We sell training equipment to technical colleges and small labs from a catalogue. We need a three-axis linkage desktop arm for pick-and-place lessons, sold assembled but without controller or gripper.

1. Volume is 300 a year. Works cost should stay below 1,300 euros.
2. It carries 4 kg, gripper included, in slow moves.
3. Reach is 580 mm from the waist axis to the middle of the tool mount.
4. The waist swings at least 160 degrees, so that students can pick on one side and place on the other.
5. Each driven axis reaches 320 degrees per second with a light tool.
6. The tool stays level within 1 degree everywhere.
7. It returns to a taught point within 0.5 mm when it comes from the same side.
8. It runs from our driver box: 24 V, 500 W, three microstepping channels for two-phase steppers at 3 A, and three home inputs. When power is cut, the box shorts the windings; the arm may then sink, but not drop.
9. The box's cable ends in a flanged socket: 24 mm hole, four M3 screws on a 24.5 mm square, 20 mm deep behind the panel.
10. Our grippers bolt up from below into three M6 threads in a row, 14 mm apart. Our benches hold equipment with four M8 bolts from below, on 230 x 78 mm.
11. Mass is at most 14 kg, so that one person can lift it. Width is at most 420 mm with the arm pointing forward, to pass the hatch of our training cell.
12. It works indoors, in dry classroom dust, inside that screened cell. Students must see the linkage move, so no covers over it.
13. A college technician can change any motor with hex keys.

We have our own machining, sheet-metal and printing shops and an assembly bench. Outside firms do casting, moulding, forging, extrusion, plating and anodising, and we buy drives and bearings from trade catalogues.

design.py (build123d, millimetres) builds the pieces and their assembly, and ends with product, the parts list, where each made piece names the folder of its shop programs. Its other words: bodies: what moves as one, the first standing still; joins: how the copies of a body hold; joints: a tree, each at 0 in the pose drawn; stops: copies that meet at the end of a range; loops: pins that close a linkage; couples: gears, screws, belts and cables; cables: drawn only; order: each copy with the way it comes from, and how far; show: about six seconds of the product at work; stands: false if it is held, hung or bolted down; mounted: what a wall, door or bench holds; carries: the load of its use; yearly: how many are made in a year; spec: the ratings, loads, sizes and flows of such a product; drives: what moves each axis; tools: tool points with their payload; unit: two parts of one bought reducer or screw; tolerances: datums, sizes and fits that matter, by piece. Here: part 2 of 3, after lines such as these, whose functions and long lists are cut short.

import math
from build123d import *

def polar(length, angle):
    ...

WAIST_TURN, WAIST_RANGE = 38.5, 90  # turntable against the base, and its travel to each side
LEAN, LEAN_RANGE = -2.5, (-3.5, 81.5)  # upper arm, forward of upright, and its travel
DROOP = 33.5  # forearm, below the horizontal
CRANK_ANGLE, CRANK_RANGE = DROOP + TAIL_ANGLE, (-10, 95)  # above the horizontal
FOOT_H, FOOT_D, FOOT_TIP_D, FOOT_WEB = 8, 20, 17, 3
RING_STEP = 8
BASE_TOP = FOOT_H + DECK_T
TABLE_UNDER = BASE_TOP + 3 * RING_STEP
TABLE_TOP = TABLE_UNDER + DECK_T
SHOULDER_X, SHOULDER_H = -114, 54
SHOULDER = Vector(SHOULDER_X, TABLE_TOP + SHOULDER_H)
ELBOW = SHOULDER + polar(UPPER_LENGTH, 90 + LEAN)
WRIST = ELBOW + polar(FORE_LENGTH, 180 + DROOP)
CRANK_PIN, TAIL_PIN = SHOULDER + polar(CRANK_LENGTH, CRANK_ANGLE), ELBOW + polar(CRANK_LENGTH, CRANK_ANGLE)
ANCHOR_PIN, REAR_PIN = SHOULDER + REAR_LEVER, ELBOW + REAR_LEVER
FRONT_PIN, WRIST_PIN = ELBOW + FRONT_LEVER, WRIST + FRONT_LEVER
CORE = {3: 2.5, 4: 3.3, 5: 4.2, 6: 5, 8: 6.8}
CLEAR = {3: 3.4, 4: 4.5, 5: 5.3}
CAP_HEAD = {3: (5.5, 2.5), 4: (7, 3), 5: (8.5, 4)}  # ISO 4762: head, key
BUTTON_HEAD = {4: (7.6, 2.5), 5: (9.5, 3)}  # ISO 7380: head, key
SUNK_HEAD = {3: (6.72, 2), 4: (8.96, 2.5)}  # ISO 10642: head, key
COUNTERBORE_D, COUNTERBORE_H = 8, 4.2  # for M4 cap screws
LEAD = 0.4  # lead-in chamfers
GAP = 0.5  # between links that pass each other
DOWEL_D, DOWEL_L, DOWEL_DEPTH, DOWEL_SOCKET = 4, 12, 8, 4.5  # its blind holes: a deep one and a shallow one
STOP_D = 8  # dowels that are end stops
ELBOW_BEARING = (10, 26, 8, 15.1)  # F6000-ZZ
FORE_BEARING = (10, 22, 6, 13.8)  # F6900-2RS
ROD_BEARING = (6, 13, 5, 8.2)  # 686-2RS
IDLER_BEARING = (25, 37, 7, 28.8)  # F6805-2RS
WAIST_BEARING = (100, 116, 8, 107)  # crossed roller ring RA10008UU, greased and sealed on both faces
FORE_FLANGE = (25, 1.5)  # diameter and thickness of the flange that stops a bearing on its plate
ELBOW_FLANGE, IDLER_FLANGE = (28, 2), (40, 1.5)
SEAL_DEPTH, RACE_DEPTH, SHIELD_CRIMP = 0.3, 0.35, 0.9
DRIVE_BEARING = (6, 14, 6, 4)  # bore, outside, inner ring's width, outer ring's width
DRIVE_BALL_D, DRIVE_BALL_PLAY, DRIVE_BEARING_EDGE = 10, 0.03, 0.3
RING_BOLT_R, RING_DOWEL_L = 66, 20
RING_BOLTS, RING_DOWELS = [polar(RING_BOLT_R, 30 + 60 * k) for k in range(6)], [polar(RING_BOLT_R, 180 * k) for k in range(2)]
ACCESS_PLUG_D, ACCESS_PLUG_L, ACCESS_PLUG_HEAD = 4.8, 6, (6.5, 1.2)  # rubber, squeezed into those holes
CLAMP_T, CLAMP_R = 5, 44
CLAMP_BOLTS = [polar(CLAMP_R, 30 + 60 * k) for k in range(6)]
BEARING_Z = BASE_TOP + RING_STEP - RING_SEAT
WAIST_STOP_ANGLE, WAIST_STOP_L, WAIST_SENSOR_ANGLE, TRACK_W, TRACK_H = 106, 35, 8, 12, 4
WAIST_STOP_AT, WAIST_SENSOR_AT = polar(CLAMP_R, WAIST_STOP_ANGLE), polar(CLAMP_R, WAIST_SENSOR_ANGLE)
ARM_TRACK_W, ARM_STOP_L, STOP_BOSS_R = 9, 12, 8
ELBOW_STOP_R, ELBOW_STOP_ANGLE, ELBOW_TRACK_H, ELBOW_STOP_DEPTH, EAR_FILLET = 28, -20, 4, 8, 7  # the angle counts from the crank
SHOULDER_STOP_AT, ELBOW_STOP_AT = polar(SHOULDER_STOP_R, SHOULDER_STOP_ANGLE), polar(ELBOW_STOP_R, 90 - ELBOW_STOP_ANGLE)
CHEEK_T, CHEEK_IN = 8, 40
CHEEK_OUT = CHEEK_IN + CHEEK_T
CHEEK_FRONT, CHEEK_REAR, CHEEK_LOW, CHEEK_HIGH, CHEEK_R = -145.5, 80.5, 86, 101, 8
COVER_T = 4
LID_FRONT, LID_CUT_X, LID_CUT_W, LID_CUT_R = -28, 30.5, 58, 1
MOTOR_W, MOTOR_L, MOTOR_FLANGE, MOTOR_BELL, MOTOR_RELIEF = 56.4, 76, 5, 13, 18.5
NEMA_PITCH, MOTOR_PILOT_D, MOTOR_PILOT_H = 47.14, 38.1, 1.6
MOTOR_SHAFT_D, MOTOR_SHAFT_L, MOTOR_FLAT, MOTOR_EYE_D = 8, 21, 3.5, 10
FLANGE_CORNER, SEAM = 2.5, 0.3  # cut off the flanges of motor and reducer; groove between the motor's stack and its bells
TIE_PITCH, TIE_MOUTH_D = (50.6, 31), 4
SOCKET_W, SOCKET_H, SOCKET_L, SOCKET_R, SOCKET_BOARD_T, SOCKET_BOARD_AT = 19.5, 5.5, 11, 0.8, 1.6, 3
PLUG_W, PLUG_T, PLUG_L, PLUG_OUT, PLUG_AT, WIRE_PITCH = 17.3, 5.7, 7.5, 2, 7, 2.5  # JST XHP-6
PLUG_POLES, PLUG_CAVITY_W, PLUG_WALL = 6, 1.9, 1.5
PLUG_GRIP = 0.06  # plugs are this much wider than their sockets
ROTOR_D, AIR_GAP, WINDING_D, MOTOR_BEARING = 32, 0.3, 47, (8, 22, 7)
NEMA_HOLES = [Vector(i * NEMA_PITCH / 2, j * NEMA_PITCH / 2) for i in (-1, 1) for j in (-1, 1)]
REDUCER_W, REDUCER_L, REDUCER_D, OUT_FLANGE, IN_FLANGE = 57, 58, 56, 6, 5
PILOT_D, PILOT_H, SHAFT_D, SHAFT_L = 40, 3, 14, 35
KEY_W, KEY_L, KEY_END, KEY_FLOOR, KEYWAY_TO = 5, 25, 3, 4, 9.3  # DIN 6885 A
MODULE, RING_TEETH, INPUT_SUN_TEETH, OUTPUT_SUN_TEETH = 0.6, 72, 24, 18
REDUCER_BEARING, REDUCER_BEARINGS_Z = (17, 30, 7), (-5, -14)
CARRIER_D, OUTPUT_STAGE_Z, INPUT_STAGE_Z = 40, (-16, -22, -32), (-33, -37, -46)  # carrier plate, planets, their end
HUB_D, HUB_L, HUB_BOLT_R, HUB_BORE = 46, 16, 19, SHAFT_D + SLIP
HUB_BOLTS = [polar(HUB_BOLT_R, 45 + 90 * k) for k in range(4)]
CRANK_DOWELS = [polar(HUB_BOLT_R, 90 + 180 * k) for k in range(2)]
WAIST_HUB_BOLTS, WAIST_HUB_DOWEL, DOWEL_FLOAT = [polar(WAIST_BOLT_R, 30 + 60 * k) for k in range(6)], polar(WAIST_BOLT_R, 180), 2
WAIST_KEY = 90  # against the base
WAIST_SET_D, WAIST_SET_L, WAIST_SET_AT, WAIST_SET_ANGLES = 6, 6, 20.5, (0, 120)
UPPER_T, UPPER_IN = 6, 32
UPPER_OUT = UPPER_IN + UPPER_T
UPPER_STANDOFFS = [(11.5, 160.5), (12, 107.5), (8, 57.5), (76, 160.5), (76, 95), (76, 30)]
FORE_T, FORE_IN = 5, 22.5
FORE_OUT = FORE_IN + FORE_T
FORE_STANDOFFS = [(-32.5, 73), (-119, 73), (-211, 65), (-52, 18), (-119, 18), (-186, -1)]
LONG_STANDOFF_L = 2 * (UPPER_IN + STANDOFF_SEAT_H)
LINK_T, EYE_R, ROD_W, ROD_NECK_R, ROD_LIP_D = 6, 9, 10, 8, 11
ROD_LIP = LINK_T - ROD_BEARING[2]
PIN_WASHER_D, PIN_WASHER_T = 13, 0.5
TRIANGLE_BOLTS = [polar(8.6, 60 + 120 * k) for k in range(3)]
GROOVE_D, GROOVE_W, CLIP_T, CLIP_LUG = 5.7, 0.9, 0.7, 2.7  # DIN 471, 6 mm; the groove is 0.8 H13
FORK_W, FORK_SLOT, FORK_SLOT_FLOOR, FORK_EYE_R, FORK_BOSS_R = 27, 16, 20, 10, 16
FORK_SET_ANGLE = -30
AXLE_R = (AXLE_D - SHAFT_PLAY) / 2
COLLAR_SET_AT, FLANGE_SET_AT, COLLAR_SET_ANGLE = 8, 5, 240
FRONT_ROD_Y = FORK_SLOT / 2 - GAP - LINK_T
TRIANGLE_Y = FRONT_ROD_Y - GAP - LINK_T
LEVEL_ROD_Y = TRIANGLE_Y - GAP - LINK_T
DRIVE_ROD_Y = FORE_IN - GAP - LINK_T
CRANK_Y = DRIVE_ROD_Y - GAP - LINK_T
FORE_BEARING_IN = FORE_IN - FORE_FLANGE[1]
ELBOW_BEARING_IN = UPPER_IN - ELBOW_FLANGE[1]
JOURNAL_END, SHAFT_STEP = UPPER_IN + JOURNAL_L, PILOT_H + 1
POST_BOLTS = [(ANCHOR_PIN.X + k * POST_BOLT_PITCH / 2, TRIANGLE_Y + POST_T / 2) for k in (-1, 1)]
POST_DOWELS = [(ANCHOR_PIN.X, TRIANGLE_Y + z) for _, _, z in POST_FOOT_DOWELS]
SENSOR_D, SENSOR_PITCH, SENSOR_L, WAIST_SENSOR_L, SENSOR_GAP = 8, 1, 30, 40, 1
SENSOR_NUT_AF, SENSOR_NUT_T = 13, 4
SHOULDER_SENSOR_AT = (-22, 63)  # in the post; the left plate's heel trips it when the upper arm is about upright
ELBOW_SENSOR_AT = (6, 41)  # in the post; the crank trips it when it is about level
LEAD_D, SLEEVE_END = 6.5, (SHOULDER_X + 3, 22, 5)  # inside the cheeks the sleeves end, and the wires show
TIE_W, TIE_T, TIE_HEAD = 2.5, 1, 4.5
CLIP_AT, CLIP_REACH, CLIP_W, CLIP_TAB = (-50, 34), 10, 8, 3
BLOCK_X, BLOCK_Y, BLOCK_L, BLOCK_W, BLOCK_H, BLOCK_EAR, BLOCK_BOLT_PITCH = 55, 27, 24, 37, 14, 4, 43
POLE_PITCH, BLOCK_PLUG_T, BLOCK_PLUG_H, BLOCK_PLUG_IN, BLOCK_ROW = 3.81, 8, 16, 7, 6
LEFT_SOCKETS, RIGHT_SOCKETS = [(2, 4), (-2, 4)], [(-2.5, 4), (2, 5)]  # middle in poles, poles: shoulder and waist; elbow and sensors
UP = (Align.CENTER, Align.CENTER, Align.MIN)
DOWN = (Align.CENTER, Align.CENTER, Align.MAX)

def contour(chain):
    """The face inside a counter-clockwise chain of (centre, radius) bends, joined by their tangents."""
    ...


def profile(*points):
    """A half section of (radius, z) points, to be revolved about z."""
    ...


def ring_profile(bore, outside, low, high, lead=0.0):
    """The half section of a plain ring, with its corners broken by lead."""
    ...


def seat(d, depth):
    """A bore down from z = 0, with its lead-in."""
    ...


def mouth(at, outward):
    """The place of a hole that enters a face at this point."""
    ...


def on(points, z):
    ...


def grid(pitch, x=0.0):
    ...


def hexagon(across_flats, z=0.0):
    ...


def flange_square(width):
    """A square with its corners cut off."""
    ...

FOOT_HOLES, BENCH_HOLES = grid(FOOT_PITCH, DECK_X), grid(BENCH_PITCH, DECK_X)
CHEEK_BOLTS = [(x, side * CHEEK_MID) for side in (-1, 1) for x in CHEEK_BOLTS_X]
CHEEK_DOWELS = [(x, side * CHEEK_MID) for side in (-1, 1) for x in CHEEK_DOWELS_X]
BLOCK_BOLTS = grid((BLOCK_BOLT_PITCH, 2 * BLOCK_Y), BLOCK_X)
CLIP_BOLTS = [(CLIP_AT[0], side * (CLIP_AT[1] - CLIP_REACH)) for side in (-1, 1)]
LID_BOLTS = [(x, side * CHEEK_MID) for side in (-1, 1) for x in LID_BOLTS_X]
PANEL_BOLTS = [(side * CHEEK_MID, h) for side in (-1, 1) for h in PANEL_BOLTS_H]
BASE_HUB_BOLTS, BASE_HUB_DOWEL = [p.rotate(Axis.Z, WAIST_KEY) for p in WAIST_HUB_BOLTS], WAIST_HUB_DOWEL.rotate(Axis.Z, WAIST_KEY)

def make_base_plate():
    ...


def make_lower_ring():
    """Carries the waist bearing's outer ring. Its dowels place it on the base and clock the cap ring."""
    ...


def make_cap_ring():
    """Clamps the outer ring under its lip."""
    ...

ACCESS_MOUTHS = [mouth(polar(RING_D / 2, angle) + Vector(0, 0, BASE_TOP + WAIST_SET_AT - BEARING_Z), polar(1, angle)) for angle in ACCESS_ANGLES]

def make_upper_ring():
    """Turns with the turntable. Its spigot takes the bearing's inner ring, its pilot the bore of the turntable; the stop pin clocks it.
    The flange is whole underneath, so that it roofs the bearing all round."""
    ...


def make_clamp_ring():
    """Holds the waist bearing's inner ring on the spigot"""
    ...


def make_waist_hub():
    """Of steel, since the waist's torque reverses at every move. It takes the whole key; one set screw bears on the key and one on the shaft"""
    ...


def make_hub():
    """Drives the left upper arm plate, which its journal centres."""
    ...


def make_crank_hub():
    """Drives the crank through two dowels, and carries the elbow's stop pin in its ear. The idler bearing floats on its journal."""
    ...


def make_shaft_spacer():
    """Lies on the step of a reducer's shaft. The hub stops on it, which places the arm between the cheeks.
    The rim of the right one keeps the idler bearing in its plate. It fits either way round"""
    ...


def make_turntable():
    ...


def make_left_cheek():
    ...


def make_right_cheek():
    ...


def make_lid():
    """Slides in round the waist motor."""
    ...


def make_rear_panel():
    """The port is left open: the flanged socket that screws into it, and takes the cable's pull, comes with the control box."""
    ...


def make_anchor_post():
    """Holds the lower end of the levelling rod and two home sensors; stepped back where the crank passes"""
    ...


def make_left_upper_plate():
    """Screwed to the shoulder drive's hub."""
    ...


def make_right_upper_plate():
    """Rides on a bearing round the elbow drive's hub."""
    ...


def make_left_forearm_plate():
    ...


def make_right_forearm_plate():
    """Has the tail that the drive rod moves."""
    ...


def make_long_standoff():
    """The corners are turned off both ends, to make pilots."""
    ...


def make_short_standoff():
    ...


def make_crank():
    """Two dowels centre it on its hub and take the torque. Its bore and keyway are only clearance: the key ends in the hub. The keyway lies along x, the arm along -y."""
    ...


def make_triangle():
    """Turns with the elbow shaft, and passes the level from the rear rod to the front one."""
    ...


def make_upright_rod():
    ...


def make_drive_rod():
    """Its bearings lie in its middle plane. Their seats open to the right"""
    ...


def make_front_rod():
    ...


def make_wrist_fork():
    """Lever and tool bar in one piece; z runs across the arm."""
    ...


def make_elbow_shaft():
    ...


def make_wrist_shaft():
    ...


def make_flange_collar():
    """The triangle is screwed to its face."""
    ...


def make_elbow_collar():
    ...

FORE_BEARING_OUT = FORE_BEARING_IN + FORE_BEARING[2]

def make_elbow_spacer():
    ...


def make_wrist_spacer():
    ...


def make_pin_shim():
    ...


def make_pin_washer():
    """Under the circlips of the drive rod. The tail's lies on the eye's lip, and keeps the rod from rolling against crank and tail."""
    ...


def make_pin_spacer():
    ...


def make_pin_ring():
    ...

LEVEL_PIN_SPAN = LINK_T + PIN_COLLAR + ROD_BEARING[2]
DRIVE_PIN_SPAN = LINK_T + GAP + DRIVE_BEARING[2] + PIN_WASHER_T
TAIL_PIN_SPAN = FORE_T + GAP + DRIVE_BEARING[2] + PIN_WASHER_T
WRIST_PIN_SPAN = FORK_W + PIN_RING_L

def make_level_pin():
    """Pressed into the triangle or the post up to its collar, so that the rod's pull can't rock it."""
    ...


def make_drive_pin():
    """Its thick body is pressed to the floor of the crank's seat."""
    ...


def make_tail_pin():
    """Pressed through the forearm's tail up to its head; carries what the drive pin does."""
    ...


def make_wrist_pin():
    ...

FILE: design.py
# ======== Bought: motor (shaft along +z from its face) and reducer (output along +z from its face)


def make_motor_winding():
    inner = ROTOR_D + 4
    with BuildPart() as winding:
        for z in (-MOTOR_BELL, MOTOR_BELL - MOTOR_L - 2.5):
            revolve(ring_profile(inner, WINDING_D - 0.4, z, z + 2.5))
        with BuildSketch(Plane.XY.offset(-MOTOR_BELL)):
            with PolarLocations((inner + WINDING_D) / 4, 8):
                Rectangle(4, 8)
        extrude(amount=2 * MOTOR_BELL - MOTOR_L)
    return winding.part


MOTOR_BEARINGS_Z = (-2 - MOTOR_BEARING[2], 3 - MOTOR_L)


def make_motor_stator():
    """Front bell, lamination stack and rear bell."""
    w, e, rear = MOTOR_W / 2, MOTOR_RELIEF, -MOTOR_L
    corner = [((w - 1, e - 1), 1), ((e + 4.5, e + 4.5), -4.5), ((e - 1.5, w - 1.5), 1.5)]
    section, core = [contour([(Vector(c).rotate(Axis.Z, 90 * k), r - inset) for k in range(4) for c, r in corner]) for inset in (0, SEAM)]
    with BuildPart() as motor:
        extrude(section, MOTOR_L, dir=(0, 0, -1))
        extrude(flange_square(MOTOR_W), MOTOR_FLANGE, dir=(0, 0, -1))
        Cylinder(MOTOR_PILOT_D / 2, MOTOR_PILOT_H, align=UP)
        for z in (-MOTOR_BELL, rear + MOTOR_BELL):
            with BuildSketch(Plane.XY.offset(z)):
                Rectangle(MOTOR_W + 1, MOTOR_W + 1)
                add(core, mode=Mode.SUBTRACT)
            extrude(amount=SEAM / 2, both=True, mode=Mode.SUBTRACT)
        with Locations(*NEMA_HOLES):
            Hole(CLEAR[5] / 2, MOTOR_FLANGE)
        with Locations(*grid(TIE_PITCH)):
            Box(6.4, 5.6, 4, align=DOWN, mode=Mode.SUBTRACT)
        with Locations(*[mouth(p, (0, 0, -1)) for p in on(grid(TIE_PITCH), rear)]):
            CounterSinkHole(3 / 2, TIE_MOUTH_D / 2, counter_sink_angle=90)
        with BuildSketch(Plane.XY.offset(rear)):
            with Locations((0, -w)):
                RectangleRounded(SOCKET_W, 2 * SOCKET_H, SOCKET_R)
        extrude(amount=SOCKET_L)
        for z, t in ((PLUG_AT, PLUG_T), (SOCKET_BOARD_AT, SOCKET_BOARD_T)):
            with Locations((0, -w - SOCKET_H, rear + z)):
                Box(PLUG_W, 2 * (PLUG_L - PLUG_OUT), t, mode=Mode.SUBTRACT)
        with Locations(mouth((0, 0, rear), (0, 0, -1))):
            add(seat(MOTOR_EYE_D, 1), mode=Mode.SUBTRACT)
        eye, race, room = MOTOR_EYE_D / 2, MOTOR_BEARING[1] / 2, ROTOR_D / 2 + AIR_GAP
        front, back = MOTOR_BEARINGS_Z
        revolve(profile((0, rear), (eye, rear), (eye, back), (race, back), (race, back + MOTOR_BEARING[2]), (WINDING_D / 2, back + MOTOR_BEARING[2]), (WINDING_D / 2, rear + MOTOR_BELL),
                        (room, rear + MOTOR_BELL), (room, -MOTOR_BELL), (WINDING_D / 2, -MOTOR_BELL), (WINDING_D / 2, front), (race, front), (race, front + MOTOR_BEARING[2]), (eye, front + MOTOR_BEARING[2]), (eye, MOTOR_PILOT_H), (0, MOTOR_PILOT_H)), mode=Mode.SUBTRACT)
        add(make_motor_winding(), mode=Mode.SUBTRACT)
    return motor.part


def make_motor_rotor():
    r, s = MOTOR_SHAFT_D / 2, ROTOR_D / 2
    front, back = MOTOR_BEARINGS_Z[0], MOTOR_BEARINGS_Z[1] + MOTOR_BEARING[2]
    with BuildPart() as rotor:
        revolve(profile((0, MOTOR_BEARINGS_Z[1]), (r, MOTOR_BEARINGS_Z[1]), (r, back), (r + 1, back), (r + 1, MOTOR_BELL - MOTOR_L), (s, MOTOR_BELL - MOTOR_L), (s, -MOTOR_BELL),
                        (r + 1, -MOTOR_BELL), (r + 1, front), (r, front), (r, MOTOR_SHAFT_L - LEAD), (r - LEAD, MOTOR_SHAFT_L), (0, MOTOR_SHAFT_L)))
        with Locations((MOTOR_FLAT, 0, MOTOR_PILOT_H)):
            Box(r, 2 * r, MOTOR_SHAFT_L, align=(Align.MIN, Align.CENTER, Align.MIN), mode=Mode.SUBTRACT)
    return rotor.part


def unit_bearing(size):
    with BuildPart() as ring:
        revolve(ring_profile(size[0] + 0.06, size[1], 0, size[2], SEAL_DEPTH))
    return ring.part


def make_motor_tie_screw():
    with BuildPart() as screw:
        revolve(profile((0, 1 - MOTOR_L), (1.5, 1 - MOTOR_L), (1.5, -4), (2.7, -4), (2.7, -2.5), (1.8, -1.6), (0, -1.6)))
    return screw.part


def make_motor_socket_board():
    """Carries the contacts, and shows its edge beside the plug. It has the plug's origin."""
    with BuildPart() as board:
        with Locations((0, PLUG_OUT, SOCKET_BOARD_AT - PLUG_AT)):
            Box(PLUG_W, PLUG_L - PLUG_OUT, SOCKET_BOARD_T, align=(Align.CENTER, Align.MIN, Align.CENTER))
    return board.part


def make_motor_plug():
    """The wires enter along +y, between the ribs of its cavities."""
    with BuildPart() as plug:
        Box(PLUG_W + PLUG_GRIP, PLUG_L, PLUG_T, align=(Align.CENTER, Align.MIN, Align.CENTER))
        with Locations((0, 0, PLUG_WALL)):
            with GridLocations(WIRE_PITCH, 0, PLUG_POLES, 1):
                Box(PLUG_CAVITY_W, 2 * PLUG_OUT, PLUG_T, mode=Mode.SUBTRACT)
    return plug.part


def make_reducer_housing():
    """Two flanges and the barrel, whose bore is the ring gear; teeth are left off"""
    ring, race, rear = MODULE * RING_TEETH / 2, REDUCER_BEARING[1] / 2, -REDUCER_L
    width = REDUCER_BEARING[2]
    top, low = REDUCER_BEARINGS_Z[0] + width, REDUCER_BEARINGS_Z[1]
    with BuildPart() as housing:
        Cylinder(REDUCER_D / 2, REDUCER_L, align=DOWN)
        for z, t in ((-OUT_FLANGE, OUT_FLANGE), (rear, IN_FLANGE)):
            extrude(Pos(0, 0, z) * flange_square(REDUCER_W), t)
        revolve(profile((0, 0), (PILOT_D / 2, 0), (PILOT_D / 2, PILOT_H - LEAD), (PILOT_D / 2 - LEAD, PILOT_H), (0, PILOT_H)))
        revolve(profile((0, rear), (MOTOR_PILOT_D / 2, rear), (MOTOR_PILOT_D / 2, rear + 2), (12, rear + 2), (12, INPUT_STAGE_Z[2] - 1), (ring, INPUT_STAGE_Z[2] - 1),
                        (ring, low - 1), (race - 2, low - 1), (race - 2, low), (race, low), (race, low + width), (race - 2, low + width),
                        (race - 2, top - width), (race, top - width), (race, top), (race - 2, top), (race - 2, PILOT_H), (0, PILOT_H)), mode=Mode.SUBTRACT)
        with Locations(*NEMA_HOLES):
            Hole(CLEAR[5] / 2, OUT_FLANGE)
        with Locations(*[mouth(p, (0, 0, -1)) for p in on(NEMA_HOLES, rear)]):
            Hole(5 / 2, IN_FLANGE)
    return housing.part

def planet_carrier(sun_teeth, levels):
    """A carrier plate with its three planets at their pitch circles"""
    top, under, end = levels
    planet = MODULE * (RING_TEETH - sun_teeth) / 2
    with BuildPart() as carrier:
        with Locations((0, 0, under)):
            Cylinder(CARRIER_D / 2, top - under, align=UP)
            with PolarLocations((MODULE * sun_teeth + planet) / 2, 3):
                Cylinder(2.5, GAP, align=DOWN)
                with Locations((0, 0, -GAP)):
                    Cylinder(planet / 2 - 0.1, under - end - GAP, align=DOWN)
    return carrier.part


def make_reducer_output():
    r, journal = SHAFT_D / 2, REDUCER_BEARING[0] / 2
    low, top = REDUCER_BEARINGS_Z[1], SHAFT_STEP
    with BuildPart() as output:
        add(planet_carrier(OUTPUT_SUN_TEETH, OUTPUT_STAGE_Z))
        revolve(profile((0, OUTPUT_STAGE_Z[0]), (journal + 2, OUTPUT_STAGE_Z[0]), (journal + 2, low), (journal, low), (journal, top - 2), (journal + 1.5, top - 2), (journal + 1.5, top - 1),
                        (journal, top - 1), (journal, top), (r, top), (r, SHAFT_L - LEAD), (r - LEAD, SHAFT_L), (0, SHAFT_L)))
        with BuildSketch(Plane.YZ.offset(KEY_FLOOR)):
            with Locations((0, SHAFT_L - KEY_END - KEY_L / 2)):
                SlotOverall(KEY_L, KEY_W, rotation=90)
        extrude(amount=KEY_W, mode=Mode.SUBTRACT)
        with Locations((0, 0, SHAFT_L)):
            Hole(CORE[5] / 2, 12)
    return output.part


def make_reducer_carrier():
    """The first stage's carrier, with the sun of the second."""
    with BuildPart() as carrier:
        add(planet_carrier(INPUT_SUN_TEETH, INPUT_STAGE_Z))
        with Locations((0, 0, INPUT_STAGE_Z[0])):
            Cylinder(MODULE * OUTPUT_SUN_TEETH / 2, OUTPUT_STAGE_Z[1] - INPUT_STAGE_Z[0] - GAP, align=UP)
    return carrier.part


def make_reducer_sun():
    """Input pinion and coupling, on the flat of the motor shaft."""
    low, top = MOTOR_PILOT_H + 1 - REDUCER_L, INPUT_STAGE_Z[1] - GAP
    with BuildPart() as sun:
        with Locations((0, 0, low)):
            Cylinder(10, INPUT_STAGE_Z[2] - GAP - low, align=UP)
            Cylinder(MODULE * INPUT_SUN_TEETH / 2, top - low, align=UP)
        with BuildSketch(Plane.XY.offset(low)):
            Circle(MOTOR_SHAFT_D / 2)
            with Locations((MOTOR_FLAT, 0)):
                Rectangle(MOTOR_SHAFT_D, MOTOR_SHAFT_D, align=(Align.MIN, Align.CENTER), mode=Mode.SUBTRACT)
        extrude(amount=top - low, mode=Mode.SUBTRACT)
    return sun.part


def make_key():
    with BuildPart() as key:
        with BuildSketch(Plane.YZ):
            SlotOverall(KEY_L, KEY_W, rotation=90)
        extrude(amount=KEY_W)
    return key.part


# ======== Bought: bearings, fasteners, feet and electrics


def ball_track(size, play):
    """The band of balls where it runs in the inner ring's groove."""
    _, _, width, land = size
    return ring_profile(land - 2 * (RACE_DEPTH + play), land + 2, width / 3 - play, 2 * width / 3 + play)


def inner_ring(size):
    bore, _, width, land = size
    with BuildPart() as ring:
        revolve(ring_profile(bore, land, 0, width, SEAL_DEPTH / 2))
        revolve(ball_track(size, 0.05), mode=Mode.SUBTRACT)
    return ring.part


def seal_rim(size):
    """The radius at which a seal or shield meets the outer ring."""
    return (2 * size[1] + size[3]) / 6


def seals(size):
    """The balls, cage and both seals as one band"""
    _, _, width, land = size
    with BuildPart() as band:
        revolve(ring_profile(land + 0.1, 2 * seal_rim(size), SEAL_DEPTH, width - SEAL_DEPTH))
        revolve(ball_track(size, 0))
    return band.part


def outer_race(size, flange=None):
    """A flange lies at z = 0."""
    _, outside, width, _ = size
    with BuildPart() as ring:
        revolve(ring_profile(2 * seal_rim(size), outside, 0, width, SEAL_DEPTH / 2))
        if flange:
            revolve(ring_profile(outside - 1, flange[0], 0, flange[1]))
    return ring.part


def outer_ring(size, flange=None):
    """In one with its balls and seals"""
    with BuildPart() as ring:
        add(outer_race(size, flange))
        add(seals(size))
    return ring.part


def make_elbow_bearing_outer():
    """Its steel shields are crimped in along a groove."""
    groove = seal_rim(ELBOW_BEARING) - SHIELD_CRIMP
    with BuildPart() as ring:
        add(outer_ring(ELBOW_BEARING, ELBOW_FLANGE))
        with Locations((0, 0, SEAL_DEPTH), (0, 0, ELBOW_BEARING[2] - SEAL_DEPTH)):
            Torus(groove, SEAL_DEPTH, mode=Mode.SUBTRACT)
    return ring.part


def make_drive_bearing_outer():
    """About the ball's centre, in one with its liner"""
    bore, outside, _, width = DRIVE_BEARING
    with BuildPart() as ring:
        revolve(ring_profile(bore, outside, -width / 2, width / 2, DRIVE_BEARING_EDGE))
        Sphere((DRIVE_BALL_D + DRIVE_BALL_PLAY) / 2, mode=Mode.SUBTRACT)
    return ring.part


def make_drive_bearing_inner():
    bore, outside, width, _ = DRIVE_BEARING
    with BuildPart() as ring:
        revolve(ring_profile(bore, outside, -width / 2, width / 2, DRIVE_BEARING_EDGE))
        Sphere(DRIVE_BALL_D / 2, mode=Mode.INTERSECT)
    return ring.part


def waist_ring(bore, outside):
    with BuildPart() as ring:
        revolve(ring_profile(bore, outside, 0, WAIST_BEARING[2], SEAL_DEPTH))
    return ring.part


def shank(d, length):
    """The (radius, z) points of a screw's tip."""
    return (0, -length), (0.39 * d, -length), (d / 2, 0.12 * d - length)


def cap_screw(d, length):
    head, key = CAP_HEAD[d]
    with BuildPart() as screw:
        revolve(profile(*shank(d, length), (d / 2, 0), (head / 2, 0), (head / 2, 0.9 * d), (0.45 * head, d), (0, d)))
        extrude(hexagon(key, d), -0.55 * d, mode=Mode.SUBTRACT)
    return screw.part


def button_screw(d, length):
    head, key = BUTTON_HEAD[d]
    rim, crown = (head / 2, 0.082 * d), (0.385 * d, 0.55 * d)
    with BuildPart() as screw:
        with BuildSketch(Plane.XZ):
            with BuildLine():
                Polyline(crown, (0, crown[1]), *shank(d, length), (d / 2, 0), (head / 2, 0), rim)
                RadiusArc(rim, crown, -d)
            make_face()
        revolve()
        extrude(hexagon(key, crown[1]), -0.325 * d, mode=Mode.SUBTRACT)
    return screw.part


def sunk_screw(d, length):
    head, key = SUNK_HEAD[d]
    with BuildPart() as screw:
        revolve(profile(*shank(d, length), (d / 2, (d - head) / 2), (head / 2, 0), (0, 0)))
        extrude(hexagon(key), -0.44 * d, mode=Mode.SUBTRACT)
    return screw.part


def set_screw(d, length):
    with BuildPart() as screw:
        revolve(profile(*shank(d, length), (d / 2, 0), (0, 0)))
        extrude(hexagon(d / 2), -0.39 * length, mode=Mode.SUBTRACT)
    return screw.part


def dowel_pin(d, length):
    r, end = d / 2, d / 10
    with BuildPart() as dowel:
        revolve(profile((0, 0), (r - end, 0), (r, end), (r, length - end), (r - end, length), (0, length)))
    return dowel.part


def make_circlip():
    lug = GROOVE_D / 2 + CLIP_LUG / 2
    with BuildPart() as clip:
        with BuildSketch():
            with Locations((0.3, 0)):
                Circle(3.9)
            with Locations((-lug + 0.3, 0)):
                RectangleRounded(CLIP_LUG + 0.6, 5, 0.9)
                Rectangle(4, 0.6, mode=Mode.SUBTRACT)
            Circle(GROOVE_D / 2 + CLIP_LUG, mode=Mode.INTERSECT)
            Circle(GROOVE_D / 2, mode=Mode.SUBTRACT)
            with Locations(polar(lug, 160), polar(lug, 200)):
                Circle(0.6, mode=Mode.SUBTRACT)
        extrude(amount=CLIP_T)
    return clip.part


def make_foot():
    with BuildPart() as foot:
        revolve(profile((CLEAR[4] / 2, 0), (CLEAR[4] / 2, -FOOT_WEB), (4.5, -FOOT_WEB), (4.5, -FOOT_H), (FOOT_TIP_D / 2, -FOOT_H), (FOOT_D / 2, 0)))
        fillet(foot.faces().sort_by(Axis.Z)[0].outer_wire().edges(), 1.5)
    return foot.part


def make_access_plug():
    r, (head, t) = ACCESS_PLUG_D / 2, ACCESS_PLUG_HEAD
    with BuildPart() as plug:
        revolve(profile(*shank(2 * r, ACCESS_PLUG_L), (r, 0), (head / 2, 0), (head / 2, t - LEAD), (head / 2 - LEAD, t), (0, t)))
    return plug.part


def barrel_sensor(length):
    """Senses through its end at z = 0."""
    with BuildPart() as sensor:
        revolve(profile(*shank(SENSOR_D, 0), (SENSOR_D / 2, length), (0, length)))
    return sensor.part


def make_sensor_nut():
    with BuildPart() as nut:
        extrude(hexagon(SENSOR_NUT_AF), SENSOR_NUT_T)
        with Locations((0, 0, SENSOR_NUT_T)):
            Hole(SENSOR_D / 2)
    return nut.part


LEAD_H = LEAD_D / 2


def make_cable_clamp():
    """A saddle that squeezes the lead onto the turntable, with its screw at the origin."""
    r = LEAD_D / 2 - 0.2
    with BuildPart() as clamp:
        with BuildSketch(Plane.YZ):
            with Locations((CLIP_REACH / 2 - 2, CLIP_TAB / 2)):
                Rectangle(CLIP_REACH + 4, CLIP_TAB)
            with Locations((CLIP_REACH, 0)):
                SlotCenterToCenter(2 * LEAD_H, 2 * r + 3, rotation=90)
                SlotCenterToCenter(2 * LEAD_H, 2 * r, rotation=90, mode=Mode.SUBTRACT)
            split(bisect_by=Plane.XZ, keep=Keep.BOTTOM)
        extrude(amount=CLIP_W / 2, both=True)
        with Locations((0, 0, CLIP_TAB)):
            Hole(CLEAR[3] / 2)
    return clamp.part


def make_cable_tie():
    """Closes the end of a sleeve, which runs along z."""
    with BuildPart() as tie:
        revolve(ring_profile(LEAD_D, LEAD_D + 2 * TIE_T, -TIE_W / 2, TIE_W / 2))
        with Locations((LEAD_D / 2 + TIE_T / 2, 0, 0)):
            Box(TIE_HEAD - TIE_T, TIE_HEAD, TIE_HEAD, align=(Align.MIN, Align.CENTER, Align.CENTER))
    return tie.part


def block_plug_section(poles, grip=0.0):
    """One corner is cut off, which keys the plug."""
    x, y = (BLOCK_PLUG_T + grip) / 2, poles * POLE_PITCH / 2 - 0.4
    return Face(Wire.make_polygon([(-x, -y), (x, -y), (x, y - 2), (x - 2, y), (-x, y)]))


def terminal_block(outer_row):
    """The outer row takes the arm's plugs, the inner row one plug of the control box's socket."""
    sockets = [(-BLOCK_ROW, middle, poles) for middle, poles in outer_row] + [(BLOCK_ROW, 0, sum(poles for _, poles in outer_row))]
    with BuildPart() as block:
        Box(BLOCK_L, BLOCK_W, BLOCK_H, align=UP)
        Box(8, BLOCK_BOLT_PITCH + 6, BLOCK_EAR, align=UP)
        for x, middle, poles in sockets:
            extrude(Pos(x, middle * POLE_PITCH, BLOCK_H) * block_plug_section(poles), -BLOCK_PLUG_IN, mode=Mode.SUBTRACT)
        with Locations(*[(0, side * BLOCK_BOLT_PITCH / 2, BLOCK_EAR) for side in (-1, 1)]):
            Hole(CLEAR[3] / 2)
    return block.part


def block_plug(poles):
    with BuildPart() as plug:
        extrude(block_plug_section(poles, PLUG_GRIP), BLOCK_PLUG_H)
    return plug.part


# ======== Places

FLIP = Rot(180, 0, 0)


def leftward(point, y, angle=0.0):
    """At a point of the linkage, with the piece's z toward -y and its x at this angle above the horizontal."""
    return Pos(point.X, y, point.Y) * Rot(90, 0, 0) * Rot(0, 0, angle)


def rightward(point, y, angle=0.0):
    return leftward(point, y, angle) * FLIP


def outward(point, y, angle=0.0):
    return leftward(point, y, angle) if y < 0 else rightward(point, y, angle)


def radial(radius, z, angle=0.0):
    """A set screw's place, pointing at the z axis."""
    return Rot(0, 0, angle) * Pos(radius, 0, z) * Rot(0, 90, 0)


def at(point, y=0.0):
    return [point.X, y, point.Y]


BASE = Rot(0, 0, -WAIST_TURN)
TABLE = Pos(0, 0, TABLE_TOP)
PANEL = Plane((CHEEK_REAR, 0, TABLE_TOP), x_dir=(0, 1, 0), z_dir=(1, 0, 0)).location
CHEEKS = [leftward(Vector(0, TABLE_TOP), y) for y in (-CHEEK_IN, CHEEK_OUT)]
POST = rightward(Vector(ANCHOR_PIN.X, TABLE_TOP), TRIANGLE_Y, 180)
SHOULDER_KEY, ELBOW_KEY = 180 + LEAN, CRANK_ANGLE + 90

# Waist, shoulder, elbow
DRIVES = [Plane((0, 0, TABLE_TOP), x_dir=(0, -1, 0), z_dir=(0, 0, -1)).location, rightward(SHOULDER, -CHEEK_OUT, 180), leftward(SHOULDER, CHEEK_OUT)]
MOTORS = [drive * Pos(0, 0, -REDUCER_L) for drive in DRIVES]
OUTPUTS = [BASE * TABLE * Rot(0, 0, WAIST_KEY) * FLIP, rightward(SHOULDER, -CHEEK_OUT, SHOULDER_KEY), leftward(SHOULDER, CHEEK_OUT, ELBOW_KEY)]
HUBS = [BASE * Pos(0, 0, BASE_TOP) * Rot(0, 0, WAIST_KEY), leftward(SHOULDER, HUB_L - UPPER_IN, SHOULDER_KEY), rightward(SHOULDER, CRANK_Y + LINK_T, ELBOW_KEY)]
MOTOR_PLUGS = [motor * Pos(0, -MOTOR_W / 2 - SOCKET_H - PLUG_OUT, PLUG_AT - MOTOR_L) for motor in MOTORS]
# Left, right
BLOCKS = [TABLE * Pos(BLOCK_X, side * BLOCK_Y) * Rot(0, 0, -side * 90) for side in (-1, 1)]
SLEEVE_ENDS = [TABLE * Plane((SLEEVE_END[0], side * SLEEVE_END[1], SLEEVE_END[2]), x_dir=(0, side * 0.1, 1), z_dir=(0.25, -side, 0.1)).location for side in (-1, 1)]
# Shoulder, waist, elbow, sensors
BLOCK_PLUGS = [block * Pos(-BLOCK_ROW, middle * POLE_PITCH, BLOCK_H - BLOCK_PLUG_IN) for block, row in zip(BLOCKS, (LEFT_SOCKETS, RIGHT_SOCKETS)) for middle, _ in row]
# Shoulder, elbow, waist
SENSORS = [POST * Pos(*SHOULDER_SENSOR_AT, SENSOR_GAP - UPPER_IN - TRIANGLE_Y), POST * Pos(*ELBOW_SENSOR_AT, CRANK_Y - SENSOR_GAP - TRIANGLE_Y) * FLIP,
           Pos(*on([WAIST_SENSOR_AT], BASE_TOP + SENSOR_GAP))]
SENSOR_NUTS = [POST * Pos(SHOULDER_SENSOR_AT) * FLIP, POST * Pos(ELBOW_SENSOR_AT) * FLIP, TABLE * Pos(WAIST_SENSOR_AT)]
IDLER = leftward(SHOULDER, UPPER_OUT + IDLER_FLANGE[1])

UPPER_STANDOFF_AT = [SHOULDER + Vector(p).rotate(Axis.Z, LEAN) for p in UPPER_STANDOFFS]
FORE_STANDOFF_AT = [ELBOW + Vector(p).rotate(Axis.Z, DROOP) for p in FORE_STANDOFFS]
CRANK = leftward(SHOULDER, CRANK_Y + LINK_T, ELBOW_KEY)
TRIANGLE = leftward(ELBOW, TRIANGLE_Y + LINK_T)
FLANGE_COLLAR = rightward(ELBOW, TRIANGLE_Y + LINK_T, COLLAR_SET_ANGLE)
COLLAR = leftward(ELBOW, TRIANGLE_Y, COLLAR_SET_ANGLE)
FORK = leftward(WRIST, 0)

# Left and right of the elbow, then of the wrist
ELBOW_BEARINGS = [outward(ELBOW, side * ELBOW_BEARING_IN) for side in (-1, 1)]
FORE_BEARINGS = [outward(point, side * FORE_BEARING_IN) for point in (ELBOW, WRIST) for side in (-1, 1)]
# Crank, tail; then anchor, triangle's rear, triangle's front, wrist
DRIVE_BEARINGS = [rightward(point, DRIVE_ROD_Y + LINK_T / 2) for point in (CRANK_PIN, TAIL_PIN)]
ROD_BEARINGS = [rightward(ANCHOR_PIN, LEVEL_ROD_Y), rightward(REAR_PIN, LEVEL_ROD_Y),
                leftward(FRONT_PIN, FRONT_ROD_Y + LINK_T), leftward(WRIST_PIN, FRONT_ROD_Y + LINK_T)]
# In the same order, with the heights of their circlips
PINS = [(rightward(CRANK_PIN, CRANK_Y), (-CLIP_T, DRIVE_PIN_SPAN)), (leftward(TAIL_PIN, FORE_OUT, 45), (TAIL_PIN_SPAN,)),
        (leftward(ANCHOR_PIN, TRIANGLE_Y + LINK_T), (-CLIP_T, LEVEL_PIN_SPAN)), (leftward(REAR_PIN, TRIANGLE_Y + LINK_T, 20), (-CLIP_T, LEVEL_PIN_SPAN)),
        (rightward(FRONT_PIN, TRIANGLE_Y, -45), (-CLIP_T, LEVEL_PIN_SPAN)), (leftward(WRIST_PIN, FORK_W / 2, 90), (-CLIP_T, WRIST_PIN_SPAN))]


if __name__ == "__main__":
    dowel, ring_dowel, foot, circlip, key = dowel_pin(DOWEL_D, DOWEL_L), dowel_pin(DOWEL_D, RING_DOWEL_L), make_foot(), make_circlip(), make_key()
    long_standoff, short_standoff, pin_washer = make_long_standoff(), make_short_standoff(), make_pin_washer()
    elbow_spacer, wrist_spacer, shaft_spacer, level_pin = make_elbow_spacer(), make_wrist_spacer(), make_shaft_spacer(), make_level_pin()
    stator, winding, rotor, tie_screw, motor_plug = make_motor_stator(), make_motor_winding(), make_motor_rotor(), make_motor_tie_screw(), make_motor_plug()
    housing, output, carrier, sun = make_reducer_housing(), make_reducer_output(), make_reducer_carrier(), make_reducer_sun()
    socket_board, motor_bearing, reducer_bearing = make_motor_socket_board(), unit_bearing(MOTOR_BEARING), unit_bearing(REDUCER_BEARING)
    elbow_outer, elbow_inner = make_elbow_bearing_outer(), inner_ring(ELBOW_BEARING)
    fore_outer, fore_seals, fore_inner = outer_race(FORE_BEARING, FORE_FLANGE), seals(FORE_BEARING), inner_ring(FORE_BEARING)
    rod_outer, rod_inner = outer_ring(ROD_BEARING), inner_ring(ROD_BEARING)
    drive_outer, drive_inner, access_plug = make_drive_bearing_outer(), make_drive_bearing_inner(), make_access_plug()
    home_sensor, sensor_nut, lead_plug, cable_clamp = barrel_sensor(SENSOR_L), make_sensor_nut(), block_plug(4), make_cable_clamp()
    cap_m3, cap_m4, cap_m4_long, cap_m5, cap_m5_long = cap_screw(3, 10), cap_screw(4, 12), cap_screw(4, 20), cap_screw(5, 10), cap_screw(5, 12)
    foot_screw, sunk_m3, sunk_m4, sunk_m4_long = cap_screw(4, 10), sunk_screw(3, 12), sunk_screw(4, 16), sunk_screw(4, 30)
    button, button_m5, waist_set, hub_set, collar_set = button_screw(4, 12), button_screw(5, 12), set_screw(WAIST_SET_D, WAIST_SET_L), set_screw(5, 12), set_screw(4, 4)
    assembly = Compound(children=[
        BASE * Pos(0, 0, FOOT_H) * make_base_plate(),  # Base plate-1
        *[BASE * Pos(x, y, FOOT_H) * foot for x, y in FOOT_HOLES],  # Foot
        *[BASE * Pos(x, y, FOOT_H - FOOT_WEB) * FLIP * foot_screw for x, y in FOOT_HOLES],  # Foot screw
        BASE * Pos(0, 0, BASE_TOP) * make_lower_ring(),  # Lower ring-1
        BASE * Pos(0, 0, BASE_TOP + RING_STEP) * make_cap_ring(),  # Cap ring-1
        *[BASE * Pos(p) * ring_dowel for p in on(RING_DOWELS, BASE_TOP + (RING_STEP - RING_DOWEL_L) / 2)],  # Ring dowel
        *[BASE * Pos(p) * FLIP * cap_m4_long for p in on(RING_BOLTS, FOOT_H + COUNTERBORE_H)],  # Ring screw
        HUBS[0] * make_waist_hub(),  # Waist hub-1
        HUBS[0] * Pos(*on([WAIST_HUB_DOWEL], DOWEL_DEPTH - DOWEL_L)) * dowel,  # Dowel-1
        *[HUBS[0] * radial(tip + WAIST_SET_L, WAIST_SET_AT, a) * waist_set for tip, a in zip((KEY_FLOOR + KEY_W, SHAFT_D / 2), WAIST_SET_ANGLES)],  # Waist set screw
        *[BASE * Pos(p) * FLIP * cap_m4 for p in on(BASE_HUB_BOLTS, FOOT_H + COUNTERBORE_H)],  # Frame screw
        Pos(0, 0, BEARING_Z) * waist_ring(WAIST_BEARING[3] + 0.1, WAIST_BEARING[1]),  # Waist bearing outer-1
        Pos(0, 0, BEARING_Z) * waist_ring(WAIST_BEARING[0], WAIST_BEARING[3]),  # Waist bearing inner-1
        Pos(0, 0, BEARING_Z) * make_upper_ring(),  # Upper ring-1
        *[Pos(0, 0, BEARING_Z) * place * access_plug for place in ACCESS_MOUTHS],  # Access plug
        Pos(0, 0, BEARING_Z - CLAMP_T) * make_clamp_ring(),  # Clamp ring-1
        *[Pos(p) * FLIP * sunk_m4_long for p in on(CLAMP_BOLTS, BEARING_Z - CLAMP_T)],  # Clamp screw
        Pos(0, 0, TABLE_UNDER) * make_turntable(),  # Turntable-1
        Pos(*on([WAIST_STOP_AT], TABLE_TOP - WAIST_STOP_L)) * dowel_pin(STOP_D, WAIST_STOP_L),  # Waist stop pin-1
        CHEEKS[0] * make_left_cheek(),  # Left cheek-1
        CHEEKS[1] * make_right_cheek(),  # Right cheek-1
        *[Pos(p) * dowel for p in on(CHEEK_DOWELS, TABLE_TOP - DOWEL_L / 2)],  # Dowel
        POST * make_anchor_post(),  # Anchor post-1
        *[Pos(p) * FLIP * cap_m4 for p in on(CHEEK_BOLTS + POST_BOLTS, TABLE_UNDER + COUNTERBORE_H)],  # Frame screw
        PANEL * make_rear_panel(),  # Rear panel-1
        TABLE * Pos(0, 0, CHEEK_HIGH) * make_lid(),  # Lid-1
        *[PANEL * Pos(p) * cap_m3 for p in on(PANEL_BOLTS, COVER_T)],  # Cover screw
        *[TABLE * Pos(p) * cap_m3 for p in on(LID_BOLTS, CHEEK_HIGH + COVER_T)],  # Cover screw
        *[place * housing for place in DRIVES],  # Reducer housing
        *[place * Pos(0, 0, z) * reducer_bearing for place in DRIVES for z in REDUCER_BEARINGS_Z],  # Reducer bearing
        *[place * output for place in OUTPUTS],  # Reducer output
        *[place * carrier for place in DRIVES],  # Reducer carrier
        *[place * sun for place in DRIVES],  # Reducer sun
        *[place * Pos(KEY_FLOOR, 0, SHAFT_L - KEY_END - KEY_L / 2) * key for place in OUTPUTS],  # Key
        *[place * Pos(0, 0, SHAFT_STEP) * shaft_spacer for place in OUTPUTS[1:]],  # Shaft spacer
        *[DRIVES[0] * Pos(p) * FLIP * button_m5 for p in on(NEMA_HOLES, -OUT_FLANGE)],  # Waist reducer screw
        *[place * Pos(p) * FLIP * cap_m5_long for place in DRIVES[1:] for p in on(NEMA_HOLES, -OUT_FLANGE)],  # Reducer screw
        *[place * stator for place in MOTORS],  # Motor stator
        *[place * winding for place in MOTORS],  # Motor winding
        *[place * Pos(0, 0, z) * motor_bearing for place in MOTORS for z in MOTOR_BEARINGS_Z],  # Motor bearing
        *[place * Pos(p) * tie_screw for place in MOTORS for p in grid(TIE_PITCH)],  # Motor tie screw
        *[place * rotor for place in MOTORS],  # Motor rotor
        *[place * Pos(p) * FLIP * cap_m5 for place in MOTORS for p in on(NEMA_HOLES, -MOTOR_FLANGE)],  # Motor screw
        *[place * socket_board for place in MOTOR_PLUGS],  # Motor socket board
        *[place * motor_plug for place in MOTOR_PLUGS],  # Motor plug
        HUBS[1] * make_hub(),  # Hub-1
        HUBS[2] * make_crank_hub(),  # Crank hub-1
        HUBS[2] * Pos(*on([ELBOW_STOP_AT], HUB_L - ELBOW_STOP_DEPTH)) * dowel_pin(STOP_D, ARM_STOP_L),  # Elbow stop pin-1
        *[HUBS[2] * Pos(p) * dowel for p in on(CRANK_DOWELS, DOWEL_DEPTH - DOWEL_L)],  # Dowel
        *[place * radial(KEY_FLOOR + KEY_W + 12, HUB_L / 2) * hub_set for place in HUBS[1:]],  # Hub set screw
        leftward(SHOULDER, -UPPER_IN, LEAN) * make_left_upper_plate(),  # Left upper plate-1

        leftward(SHOULDER, -UPPER_IN, LEAN) * Pos(SHOULDER_STOP_AT) * dowel_pin(STOP_D, ARM_STOP_L),  # Shoulder stop pin-1
        leftward(SHOULDER, UPPER_OUT, LEAN) * make_right_upper_plate(),  # Right upper plate-1
        *[leftward(SHOULDER, -UPPER_OUT, LEAN) * Pos(p) * sunk_m4 for p in HUB_BOLTS],  # Hub screw
        IDLER * outer_ring(IDLER_BEARING, IDLER_FLANGE),  # Idler bearing outer-1
        IDLER * inner_ring(IDLER_BEARING),  # Idler bearing inner-1
        *[leftward(p, LONG_STANDOFF_L / 2, LEAN - 10) * long_standoff for p in UPPER_STANDOFF_AT],  # Long standoff
        *[outward(p, side * UPPER_OUT) * button for side in (-1, 1) for p in UPPER_STANDOFF_AT],  # Button screw
        leftward(ELBOW, -FORE_IN, DROOP) * make_left_forearm_plate(),  # Left forearm plate-1
        leftward(ELBOW, FORE_OUT, DROOP) * make_right_forearm_plate(),  # Right forearm plate-1
        *[leftward(p, FORE_IN, DROOP) * short_standoff for p in FORE_STANDOFF_AT],  # Short standoff
        *[outward(p, side * FORE_OUT) * button for side in (-1, 1) for p in FORE_STANDOFF_AT],  # Button screw
        CRANK * make_crank(),  # Crank-1
        *[CRANK * Pos(p) * button for p in on(HUB_BOLTS, LINK_T)],  # Button screw
        *[place * elbow_outer for place in ELBOW_BEARINGS],  # Elbow bearing outer
        *[place * elbow_inner for place in ELBOW_BEARINGS],  # Elbow bearing inner
        *[place * fore_outer for place in FORE_BEARINGS],  # Forearm bearing outer
        *[place * fore_seals for place in FORE_BEARINGS],  # Forearm bearing seals
        *[place * fore_inner for place in FORE_BEARINGS],  # Forearm bearing inner
        leftward(ELBOW, UPPER_OUT) * make_elbow_shaft(),  # Elbow shaft-1
        *[outward(ELBOW, side * FORE_BEARING_OUT) * elbow_spacer for side in (-1, 1)],  # Elbow spacer
        TRIANGLE * make_triangle(),  # Triangle-1
        FLANGE_COLLAR * make_flange_collar(),  # Flange collar-1
        COLLAR * make_elbow_collar(),  # Elbow collar-1
        *[TRIANGLE * Pos(p) * sunk_m3 for p in on(TRIANGLE_BOLTS, LINK_T)],  # Triangle screw
        FLANGE_COLLAR * radial(AXLE_R + 4, FLANGE_SET_AT) * collar_set,  # Set screw-1
        COLLAR * radial(AXLE_R + 4, COLLAR_SET_AT) * collar_set,  # Set screw-2
        FORK * make_wrist_fork(),  # Wrist fork-1
        FORK * radial(AXLE_R + 4, 0, FORK_SET_ANGLE) * collar_set,  # Set screw-3
        leftward(WRIST, FORE_OUT) * make_wrist_shaft(),  # Wrist shaft-1
        *[outward(WRIST, side * FORK_W / 2) * wrist_spacer for side in (-1, 1)],  # Wrist spacer
        rightward(CRANK_PIN, DRIVE_ROD_Y, 90 + LEAN) * make_drive_rod(),  # Drive rod-1
        leftward(ANCHOR_PIN, LEVEL_ROD_Y + LINK_T, 90 + LEAN) * make_upright_rod(),  # Upright rod-1
        rightward(WRIST_PIN, FRONT_ROD_Y, DROOP) * make_front_rod(),  # Front rod-1
        *[place * drive_outer for place in DRIVE_BEARINGS],  # Drive bearing outer
        *[place * drive_inner for place in DRIVE_BEARINGS],  # Drive bearing inner
        *[place * rod_outer for place in ROD_BEARINGS],  # Rod bearing outer
        *[place * rod_inner for place in ROD_BEARINGS],  # Rod bearing inner
        PINS[0][0] * make_drive_pin(),  # Drive pin-1
        PINS[0][0] * Pos(0, 0, DRIVE_PIN_SPAN - PIN_WASHER_T) * pin_washer,  # Pin washer-1
        PINS[1][0] * make_tail_pin(),  # Tail pin-1
        PINS[1][0] * Pos(0, 0, TAIL_PIN_SPAN - PIN_WASHER_T) * pin_washer,  # Pin washer-2
        *[place * level_pin for place, _ in PINS[2:5]],  # Level pin
        *[Pos(p) * dowel for p in on(POST_DOWELS, TABLE_TOP - DOWEL_L / 2)],  # Dowel
        PINS[5][0] * make_wrist_pin(),  # Wrist pin-1
        leftward(WRIST_PIN, FORK_SLOT / 2) * make_pin_shim(),  # Pin shim-1
        leftward(WRIST_PIN, FRONT_ROD_Y + ROD_LIP) * make_pin_spacer(),  # Pin spacer-1
        leftward(WRIST_PIN, -FORK_W / 2) * make_pin_ring(),  # Pin ring-1
        *[place * Pos(0, 0, z) * circlip for place, clips in PINS for z in clips],  # Circlip
        *[place * home_sensor for place in SENSORS[:2]],  # Home sensor
        SENSORS[2] * barrel_sensor(WAIST_SENSOR_L),  # Waist sensor-1
        *[place * sensor_nut for place in SENSOR_NUTS],  # Sensor nut
        BLOCKS[0] * terminal_block(LEFT_SOCKETS),  # Motor terminal block-1
        BLOCKS[1] * terminal_block(RIGHT_SOCKETS),  # Terminal block-1
        *[TABLE * Pos(p) * cap_m3 for p in on(BLOCK_BOLTS, BLOCK_EAR)],  # Cover screw
        *[TABLE * Pos(p) * Rot(0, 0, turn) * cable_clamp for p, turn in zip(CLIP_BOLTS, (180, 0))],  # Cable clamp
        *[TABLE * Pos(p) * cap_m3 for p in on(CLIP_BOLTS, CLIP_TAB)],  # Cover screw
        SLEEVE_ENDS[1] * Pos(0, 0, -TIE_W) * make_cable_tie(),  # Cable tie-1
        *[place * lead_plug for place in BLOCK_PLUGS[:3]],  # Lead plug
        BLOCK_PLUGS[3] * block_plug(5),  # Sensor plug-1
    ])


# ======== Product


def copies(piece, *numbers):
    return [f"{piece}-{n}" for n in numbers]


def run(piece, first, last):
    return copies(piece, *range(first, last + 1))


def made(piece, material="aluminium 6061-T6", finish="anodised aluminium", **more):
    return {piece: {"folder": piece.lower().replace(" ", "_"), "material": material, "finish": finish, **more}}


def bought(piece, name, finish=None, **more):
    return {piece: {"bought": name, **({"finish": finish} if finish else {}), **more}}


def put(names, way=None, travel=20, **more):
    names = [names] if isinstance(names, str) else names
    return {"put": names, **({"from": list(way), "travel": travel} if way else {}), **more}


def heading(place, way=(0, 0, 1)):
    """A direction of a placed piece, in the product's frame."""
    return list((place * Pos(way)).position - place.position)


def motor_case(k):
    return [f"Motor stator-{k}", f"Motor winding-{k}", f"Motor socket board-{k}", *run("Motor bearing", 2 * k - 1, 2 * k), *run("Motor tie screw", 4 * k - 3, 4 * k)]


def reducer_case(k):
    return [f"Reducer housing-{k}", *run("Reducer bearing", 2 * k - 1, 2 * k)]


def outer(bearing, *numbers):
    return copies(f"{bearing} bearing outer", *numbers) + copies("Forearm bearing seals", *numbers) * (bearing == "Forearm")


def inner(bearing, *numbers):
    return copies(f"{bearing} bearing inner", *numbers)


def bearing(name, n):
    return outer(name, n) + inner(name, n)


LEFT, RIGHT, ABOVE, BELOW, BEHIND = (0, -1, 0), (0, 1, 0), (0, 0, 1), (0, 0, -1), (1, 0, 0)
AXES = ["waist", "shoulder", "elbow"]
MID_SHOULDER = 40  # where the crank has its whole range
MOTOR = "stepper motor NEMA 23 57x76, 1.8 deg, 24 V 3 A, 3.8 mH, 2 N m"
REDUCER = "planetary reducer 57 mm, two stages, 20:1, 25 N m, 15 arcmin"
SLEWING = "crossed roller bearing RA10008UU 100x116x8, sealed both sides"
GE6 = "spherical plain bearing GE6-UK 6x14x6, PTFE-lined, 3.6 kN dynamic, 9 kN static"
F6000, F6900, F6805 = "flanged ball bearing F6000-ZZ 10x26x8", "flanged ball bearing F6900-2RS 10x22x6", "flanged ball bearing F6805-2RS 25x37x7"
BRIGHT = "stainless steel"


def drive_steps(k):
    """The reducer with its key and spacer, its screws, the motor, its screws and its plug. The 3 mm bit of the waist's screws passes the reducer's upper flange."""
    back = heading(DRIVES[k - 1], BELOW)
    unit = [put(reducer_case(k) + [f"Reducer output-{k}", f"Reducer carrier-{k}", f"Reducer sun-{k}"]), put(f"Key-{k}", heading(OUTPUTS[k - 1], (1, 0, 0)), 10)]
    if k > 1:
        unit.append(put(f"Shaft spacer-{k - 1}", heading(DRIVES[k - 1]), SHAFT_L))
    steps = [{"group": f"{AXES[k - 1]} reducer", "steps": unit}, put(f"@{AXES[k - 1]} reducer", back, 40)]
    screws = run("Reducer screw", 4 * k - 7, 4 * k - 4) if k > 1 else run("Waist reducer screw", 1, 4)
    for pair, side in ((screws[:2], -1), (screws[2:], 1)):
        steps.append(put(pair, path=[heading(DRIVES[k - 1], (0, 0, -16)), heading(DRIVES[k - 1], (40 * side, 0, 0))]))
    steps.append(put(motor_case(k) + [f"Motor rotor-{k}"], back, 30))
    steps.append(put(run("Motor screw", 4 * k - 3, 4 * k), back, 80))
    return steps + [put(f"Motor plug-{k}", heading(MOTORS[k - 1], (0, -1, 0)), 8)]


def rod_steps(group, rod_copy, kind, first, way):
    return {"group": group, "steps": [put(rod_copy), put(bearing(kind, first), way, 8), put(bearing(kind, first + 1), way, 8)]}


def hinge(name, on_body, moves, point, **more):
    return {"name": name, "type": "hinge", "on": on_body, "moves": moves, "at": at(point), "axis": list(LEFT), **more}


def sensor(length):
    return {"bought": f"inductive proximity sensor M8x1x{length}, flush, 2 mm on all metals, 24 V NPN", "finish": "steel", "grams": 15,
            "threads": [{"male": True, "d": SENSOR_D, "pitch": SENSOR_PITCH, "from": [0, 0, 0], "to": [0, 0, length]}]}


def gearing_hinge(k, part):
    return {"name": f"{AXES[k]} {part}", "type": "hinge", "on": "turntable", "moves": f"{AXES[k]} {part}", "at": list(DRIVES[k].position), "axis": list(LEFT if k else BELOW)}


def lead(d, finish, *points):
    return {"d": d, "finish": finish, "through": [["turntable", list(place), list(way)] for place, way in points]}


WIRE_D, SENSOR_LEAD_D = 1.4, 2.5
WIRE_COLOURS = ["blue", "green", "red", "black"]
WIRE_PLACES = [(pole - (PLUG_POLES + 1) / 2) * WIRE_PITCH for pole in (1, 3, 4, 6)]
PLUG_TOPS = [place.position + Vector(0, 0, BLOCK_PLUG_H) for place in BLOCK_PLUGS]
LEAD_Z = TABLE_TOP + LEAD_H


def shoulder_leads(side):
    """Four wires from a horizontal motor's plug run in a sleeve through the cheek's notch, turn bare under the hub, and go on in a second sleeve to the terminal block."""
    plug, end, top = MOTOR_PLUGS[1 if side < 0 else 2].position, SLEEVE_ENDS[side > 0], PLUG_TOPS[1 + side]
    sleeve, way = plug + Vector(-4, -side * 20, -7), (-0.25, -side, 0)
    second, on_way = Vector(SHOULDER_X + 28, side * 21, LEAD_Z), (1, side * 0.4, 0)
    wires = []
    for k, colour in enumerate(WIRE_COLOURS):
        across, up = (k // 2 - 0.5) * WIRE_D, (k % 2 - 0.5) * WIRE_D
        wires += [lead(WIRE_D, f"{colour} plastic", (plug + Vector(-side * WIRE_PLACES[k], 0, PLUG_OUT), BELOW), (plug + Vector(-side * WIRE_PLACES[k], 0, 0), BELOW),
                       (sleeve + Vector(-side * (k - 1.5) * WIRE_D, 0, 0), way)),
                  lead(WIRE_D, f"{colour} plastic", (end.position + Vector(across, 0, up), heading(end)), ((SHOULDER_X + 14, side * (13 + 1.5 * across), LEAD_Z + 4 + 1.5 * up), BEHIND),
                       (second + Vector(0, side * across, up), on_way))]
    return wires + [lead(LEAD_D, "black rubber", (sleeve, way), ((SHOULDER_X - 10, side * 100, LEAD_Z + 3), (0.05, -side, -0.1)),
                         ((SHOULDER_X - 1, side * (CHEEK_OUT + 2), LEAD_Z), (0.1, -side, 0)), ((SHOULDER_X, side * CHEEK_IN, LEAD_Z), (0.1, -side, 0)),
                         *[(end.position - back * Vector(heading(end)), heading(end)) for back in (2 * TIE_W, 0)]),
                    lead(LEAD_D, "black rubber", (second, on_way), ((CLIP_AT[0] - CLIP_W / 2, side * CLIP_AT[1], LEAD_Z), BEHIND), ((CLIP_AT[0] + CLIP_W, side * CLIP_AT[1], LEAD_Z), BEHIND),
                         ((-12, side * CLIP_AT[1], LEAD_Z + 22), (1, 0, 1.4)), (top + Vector(-25, 0, 25), BEHIND), (top, BELOW))]


def waist_leads():
    """Four wires from the upright motor's plug, through the lid's opening to the left terminal block."""
    plug, gap = MOTOR_PLUGS[0].position, (MOTOR_W / 2 + LID_CUT_X) / 2
    lid = TABLE_TOP + CHEEK_HIGH
    return [lead(WIRE_D, f"{colour} plastic", (plug + Vector(-PLUG_OUT, WIRE_PLACES[k], 0), BEHIND), (plug + Vector(0, WIRE_PLACES[k], 0), BEHIND), (plug + Vector(6, WIRE_PLACES[k], -6), BELOW),
                 ((gap, (k - 1.5) * WIRE_PITCH, lid + COVER_T), BELOW), ((gap, (k - 1.5) * WIRE_PITCH, lid - 2), BELOW),
                 *[(PLUG_TOPS[1] + Vector((k - 1.5) * POLE_PITCH, 0, rise), BELOW) for rise in (30, 0)])
            for k, colour in enumerate(WIRE_COLOURS)]


def sensor_leads():
    """From the sensors' tails to their plug; those of the post pass the waist motor on either side, and the waist's and the elbow's cross high over the inner plugs."""
    shoulder, elbow, waist = [((place * Pos(0, 0, length)).position, heading(place)) for place, length in zip(SENSORS, (SENSOR_L, SENSOR_L, WAIST_SENSOR_L))]
    ends = [[(PLUG_TOPS[3] + Vector(k * POLE_PITCH, 0, rise), BELOW) for rise in (24, 0)] for k in (-1.5, 0, 1.5)]
    return [lead(SENSOR_LEAD_D, "grey rubber", shoulder, ((-38, 16, 109), (0.4, 1, 0)), ((-20, 34, 108), BEHIND), ((40, 34, 111), BEHIND), *ends[0]),
            lead(SENSOR_LEAD_D, "grey rubber", waist, ((41, 8, 96), ABOVE), ((52, 20, 113), (1, 1.1, 0)), *ends[1]),
            lead(SENSOR_LEAD_D, "grey rubber", elbow, ((-60, -29.5, 89), BEHIND), ((-24, -34, 99), (1, 0, 0.4)), ((22, -34, 108), BEHIND), ((38, -18, 110), (0, 1, 0.15)),
                 ((54, 16, 120), (1, 1.2, 0)), *ends[2])]


product = {
    "name": "Three-axis linkage desktop arm",
    "yearly": 300,
    "pieces": {
        **made("Base plate"), **made("Lower ring"), **made("Cap ring"), **made("Upper ring"), **made("Clamp ring"),
        **made("Waist hub", "steel C45", "blackened steel"), **made("Hub"), **made("Crank hub"), **made("Shaft spacer"),
        **made("Turntable"), **made("Left cheek"), **made("Right cheek"), **made("Lid"), **made("Rear panel"), **made("Anchor post"),
        **made("Left upper plate"), **made("Right upper plate"), **made("Left forearm plate"), **made("Right forearm plate"),
        **made("Long standoff", "brass C360", "brass"), **made("Short standoff", "brass C360", "brass"),
        **made("Crank"), **made("Triangle"), **made("Drive rod"), **made("Upright rod"), **made("Front rod"), **made("Wrist fork"),
        **made("Flange collar"), **made("Elbow collar"), **made("Elbow spacer"), **made("Wrist spacer"), **made("Pin ring"),
        **{name: piece for part in ("Elbow shaft", "Wrist shaft", "Level pin", "Wrist pin", "Pin spacer")
           for name, piece in made(part, "stainless steel 303", BRIGHT).items()},
        **made("Drive pin", "alloy steel 42CrMo4", "nickel"), **made("Tail pin", "alloy steel 42CrMo4", "nickel"),
        **bought("Motor stator", MOTOR, "black paint", grams=600), **bought("Motor winding", MOTOR, "copper", grams=130), **bought("Motor socket board", MOTOR, "#2f8a66 plastic", grams=0.3),
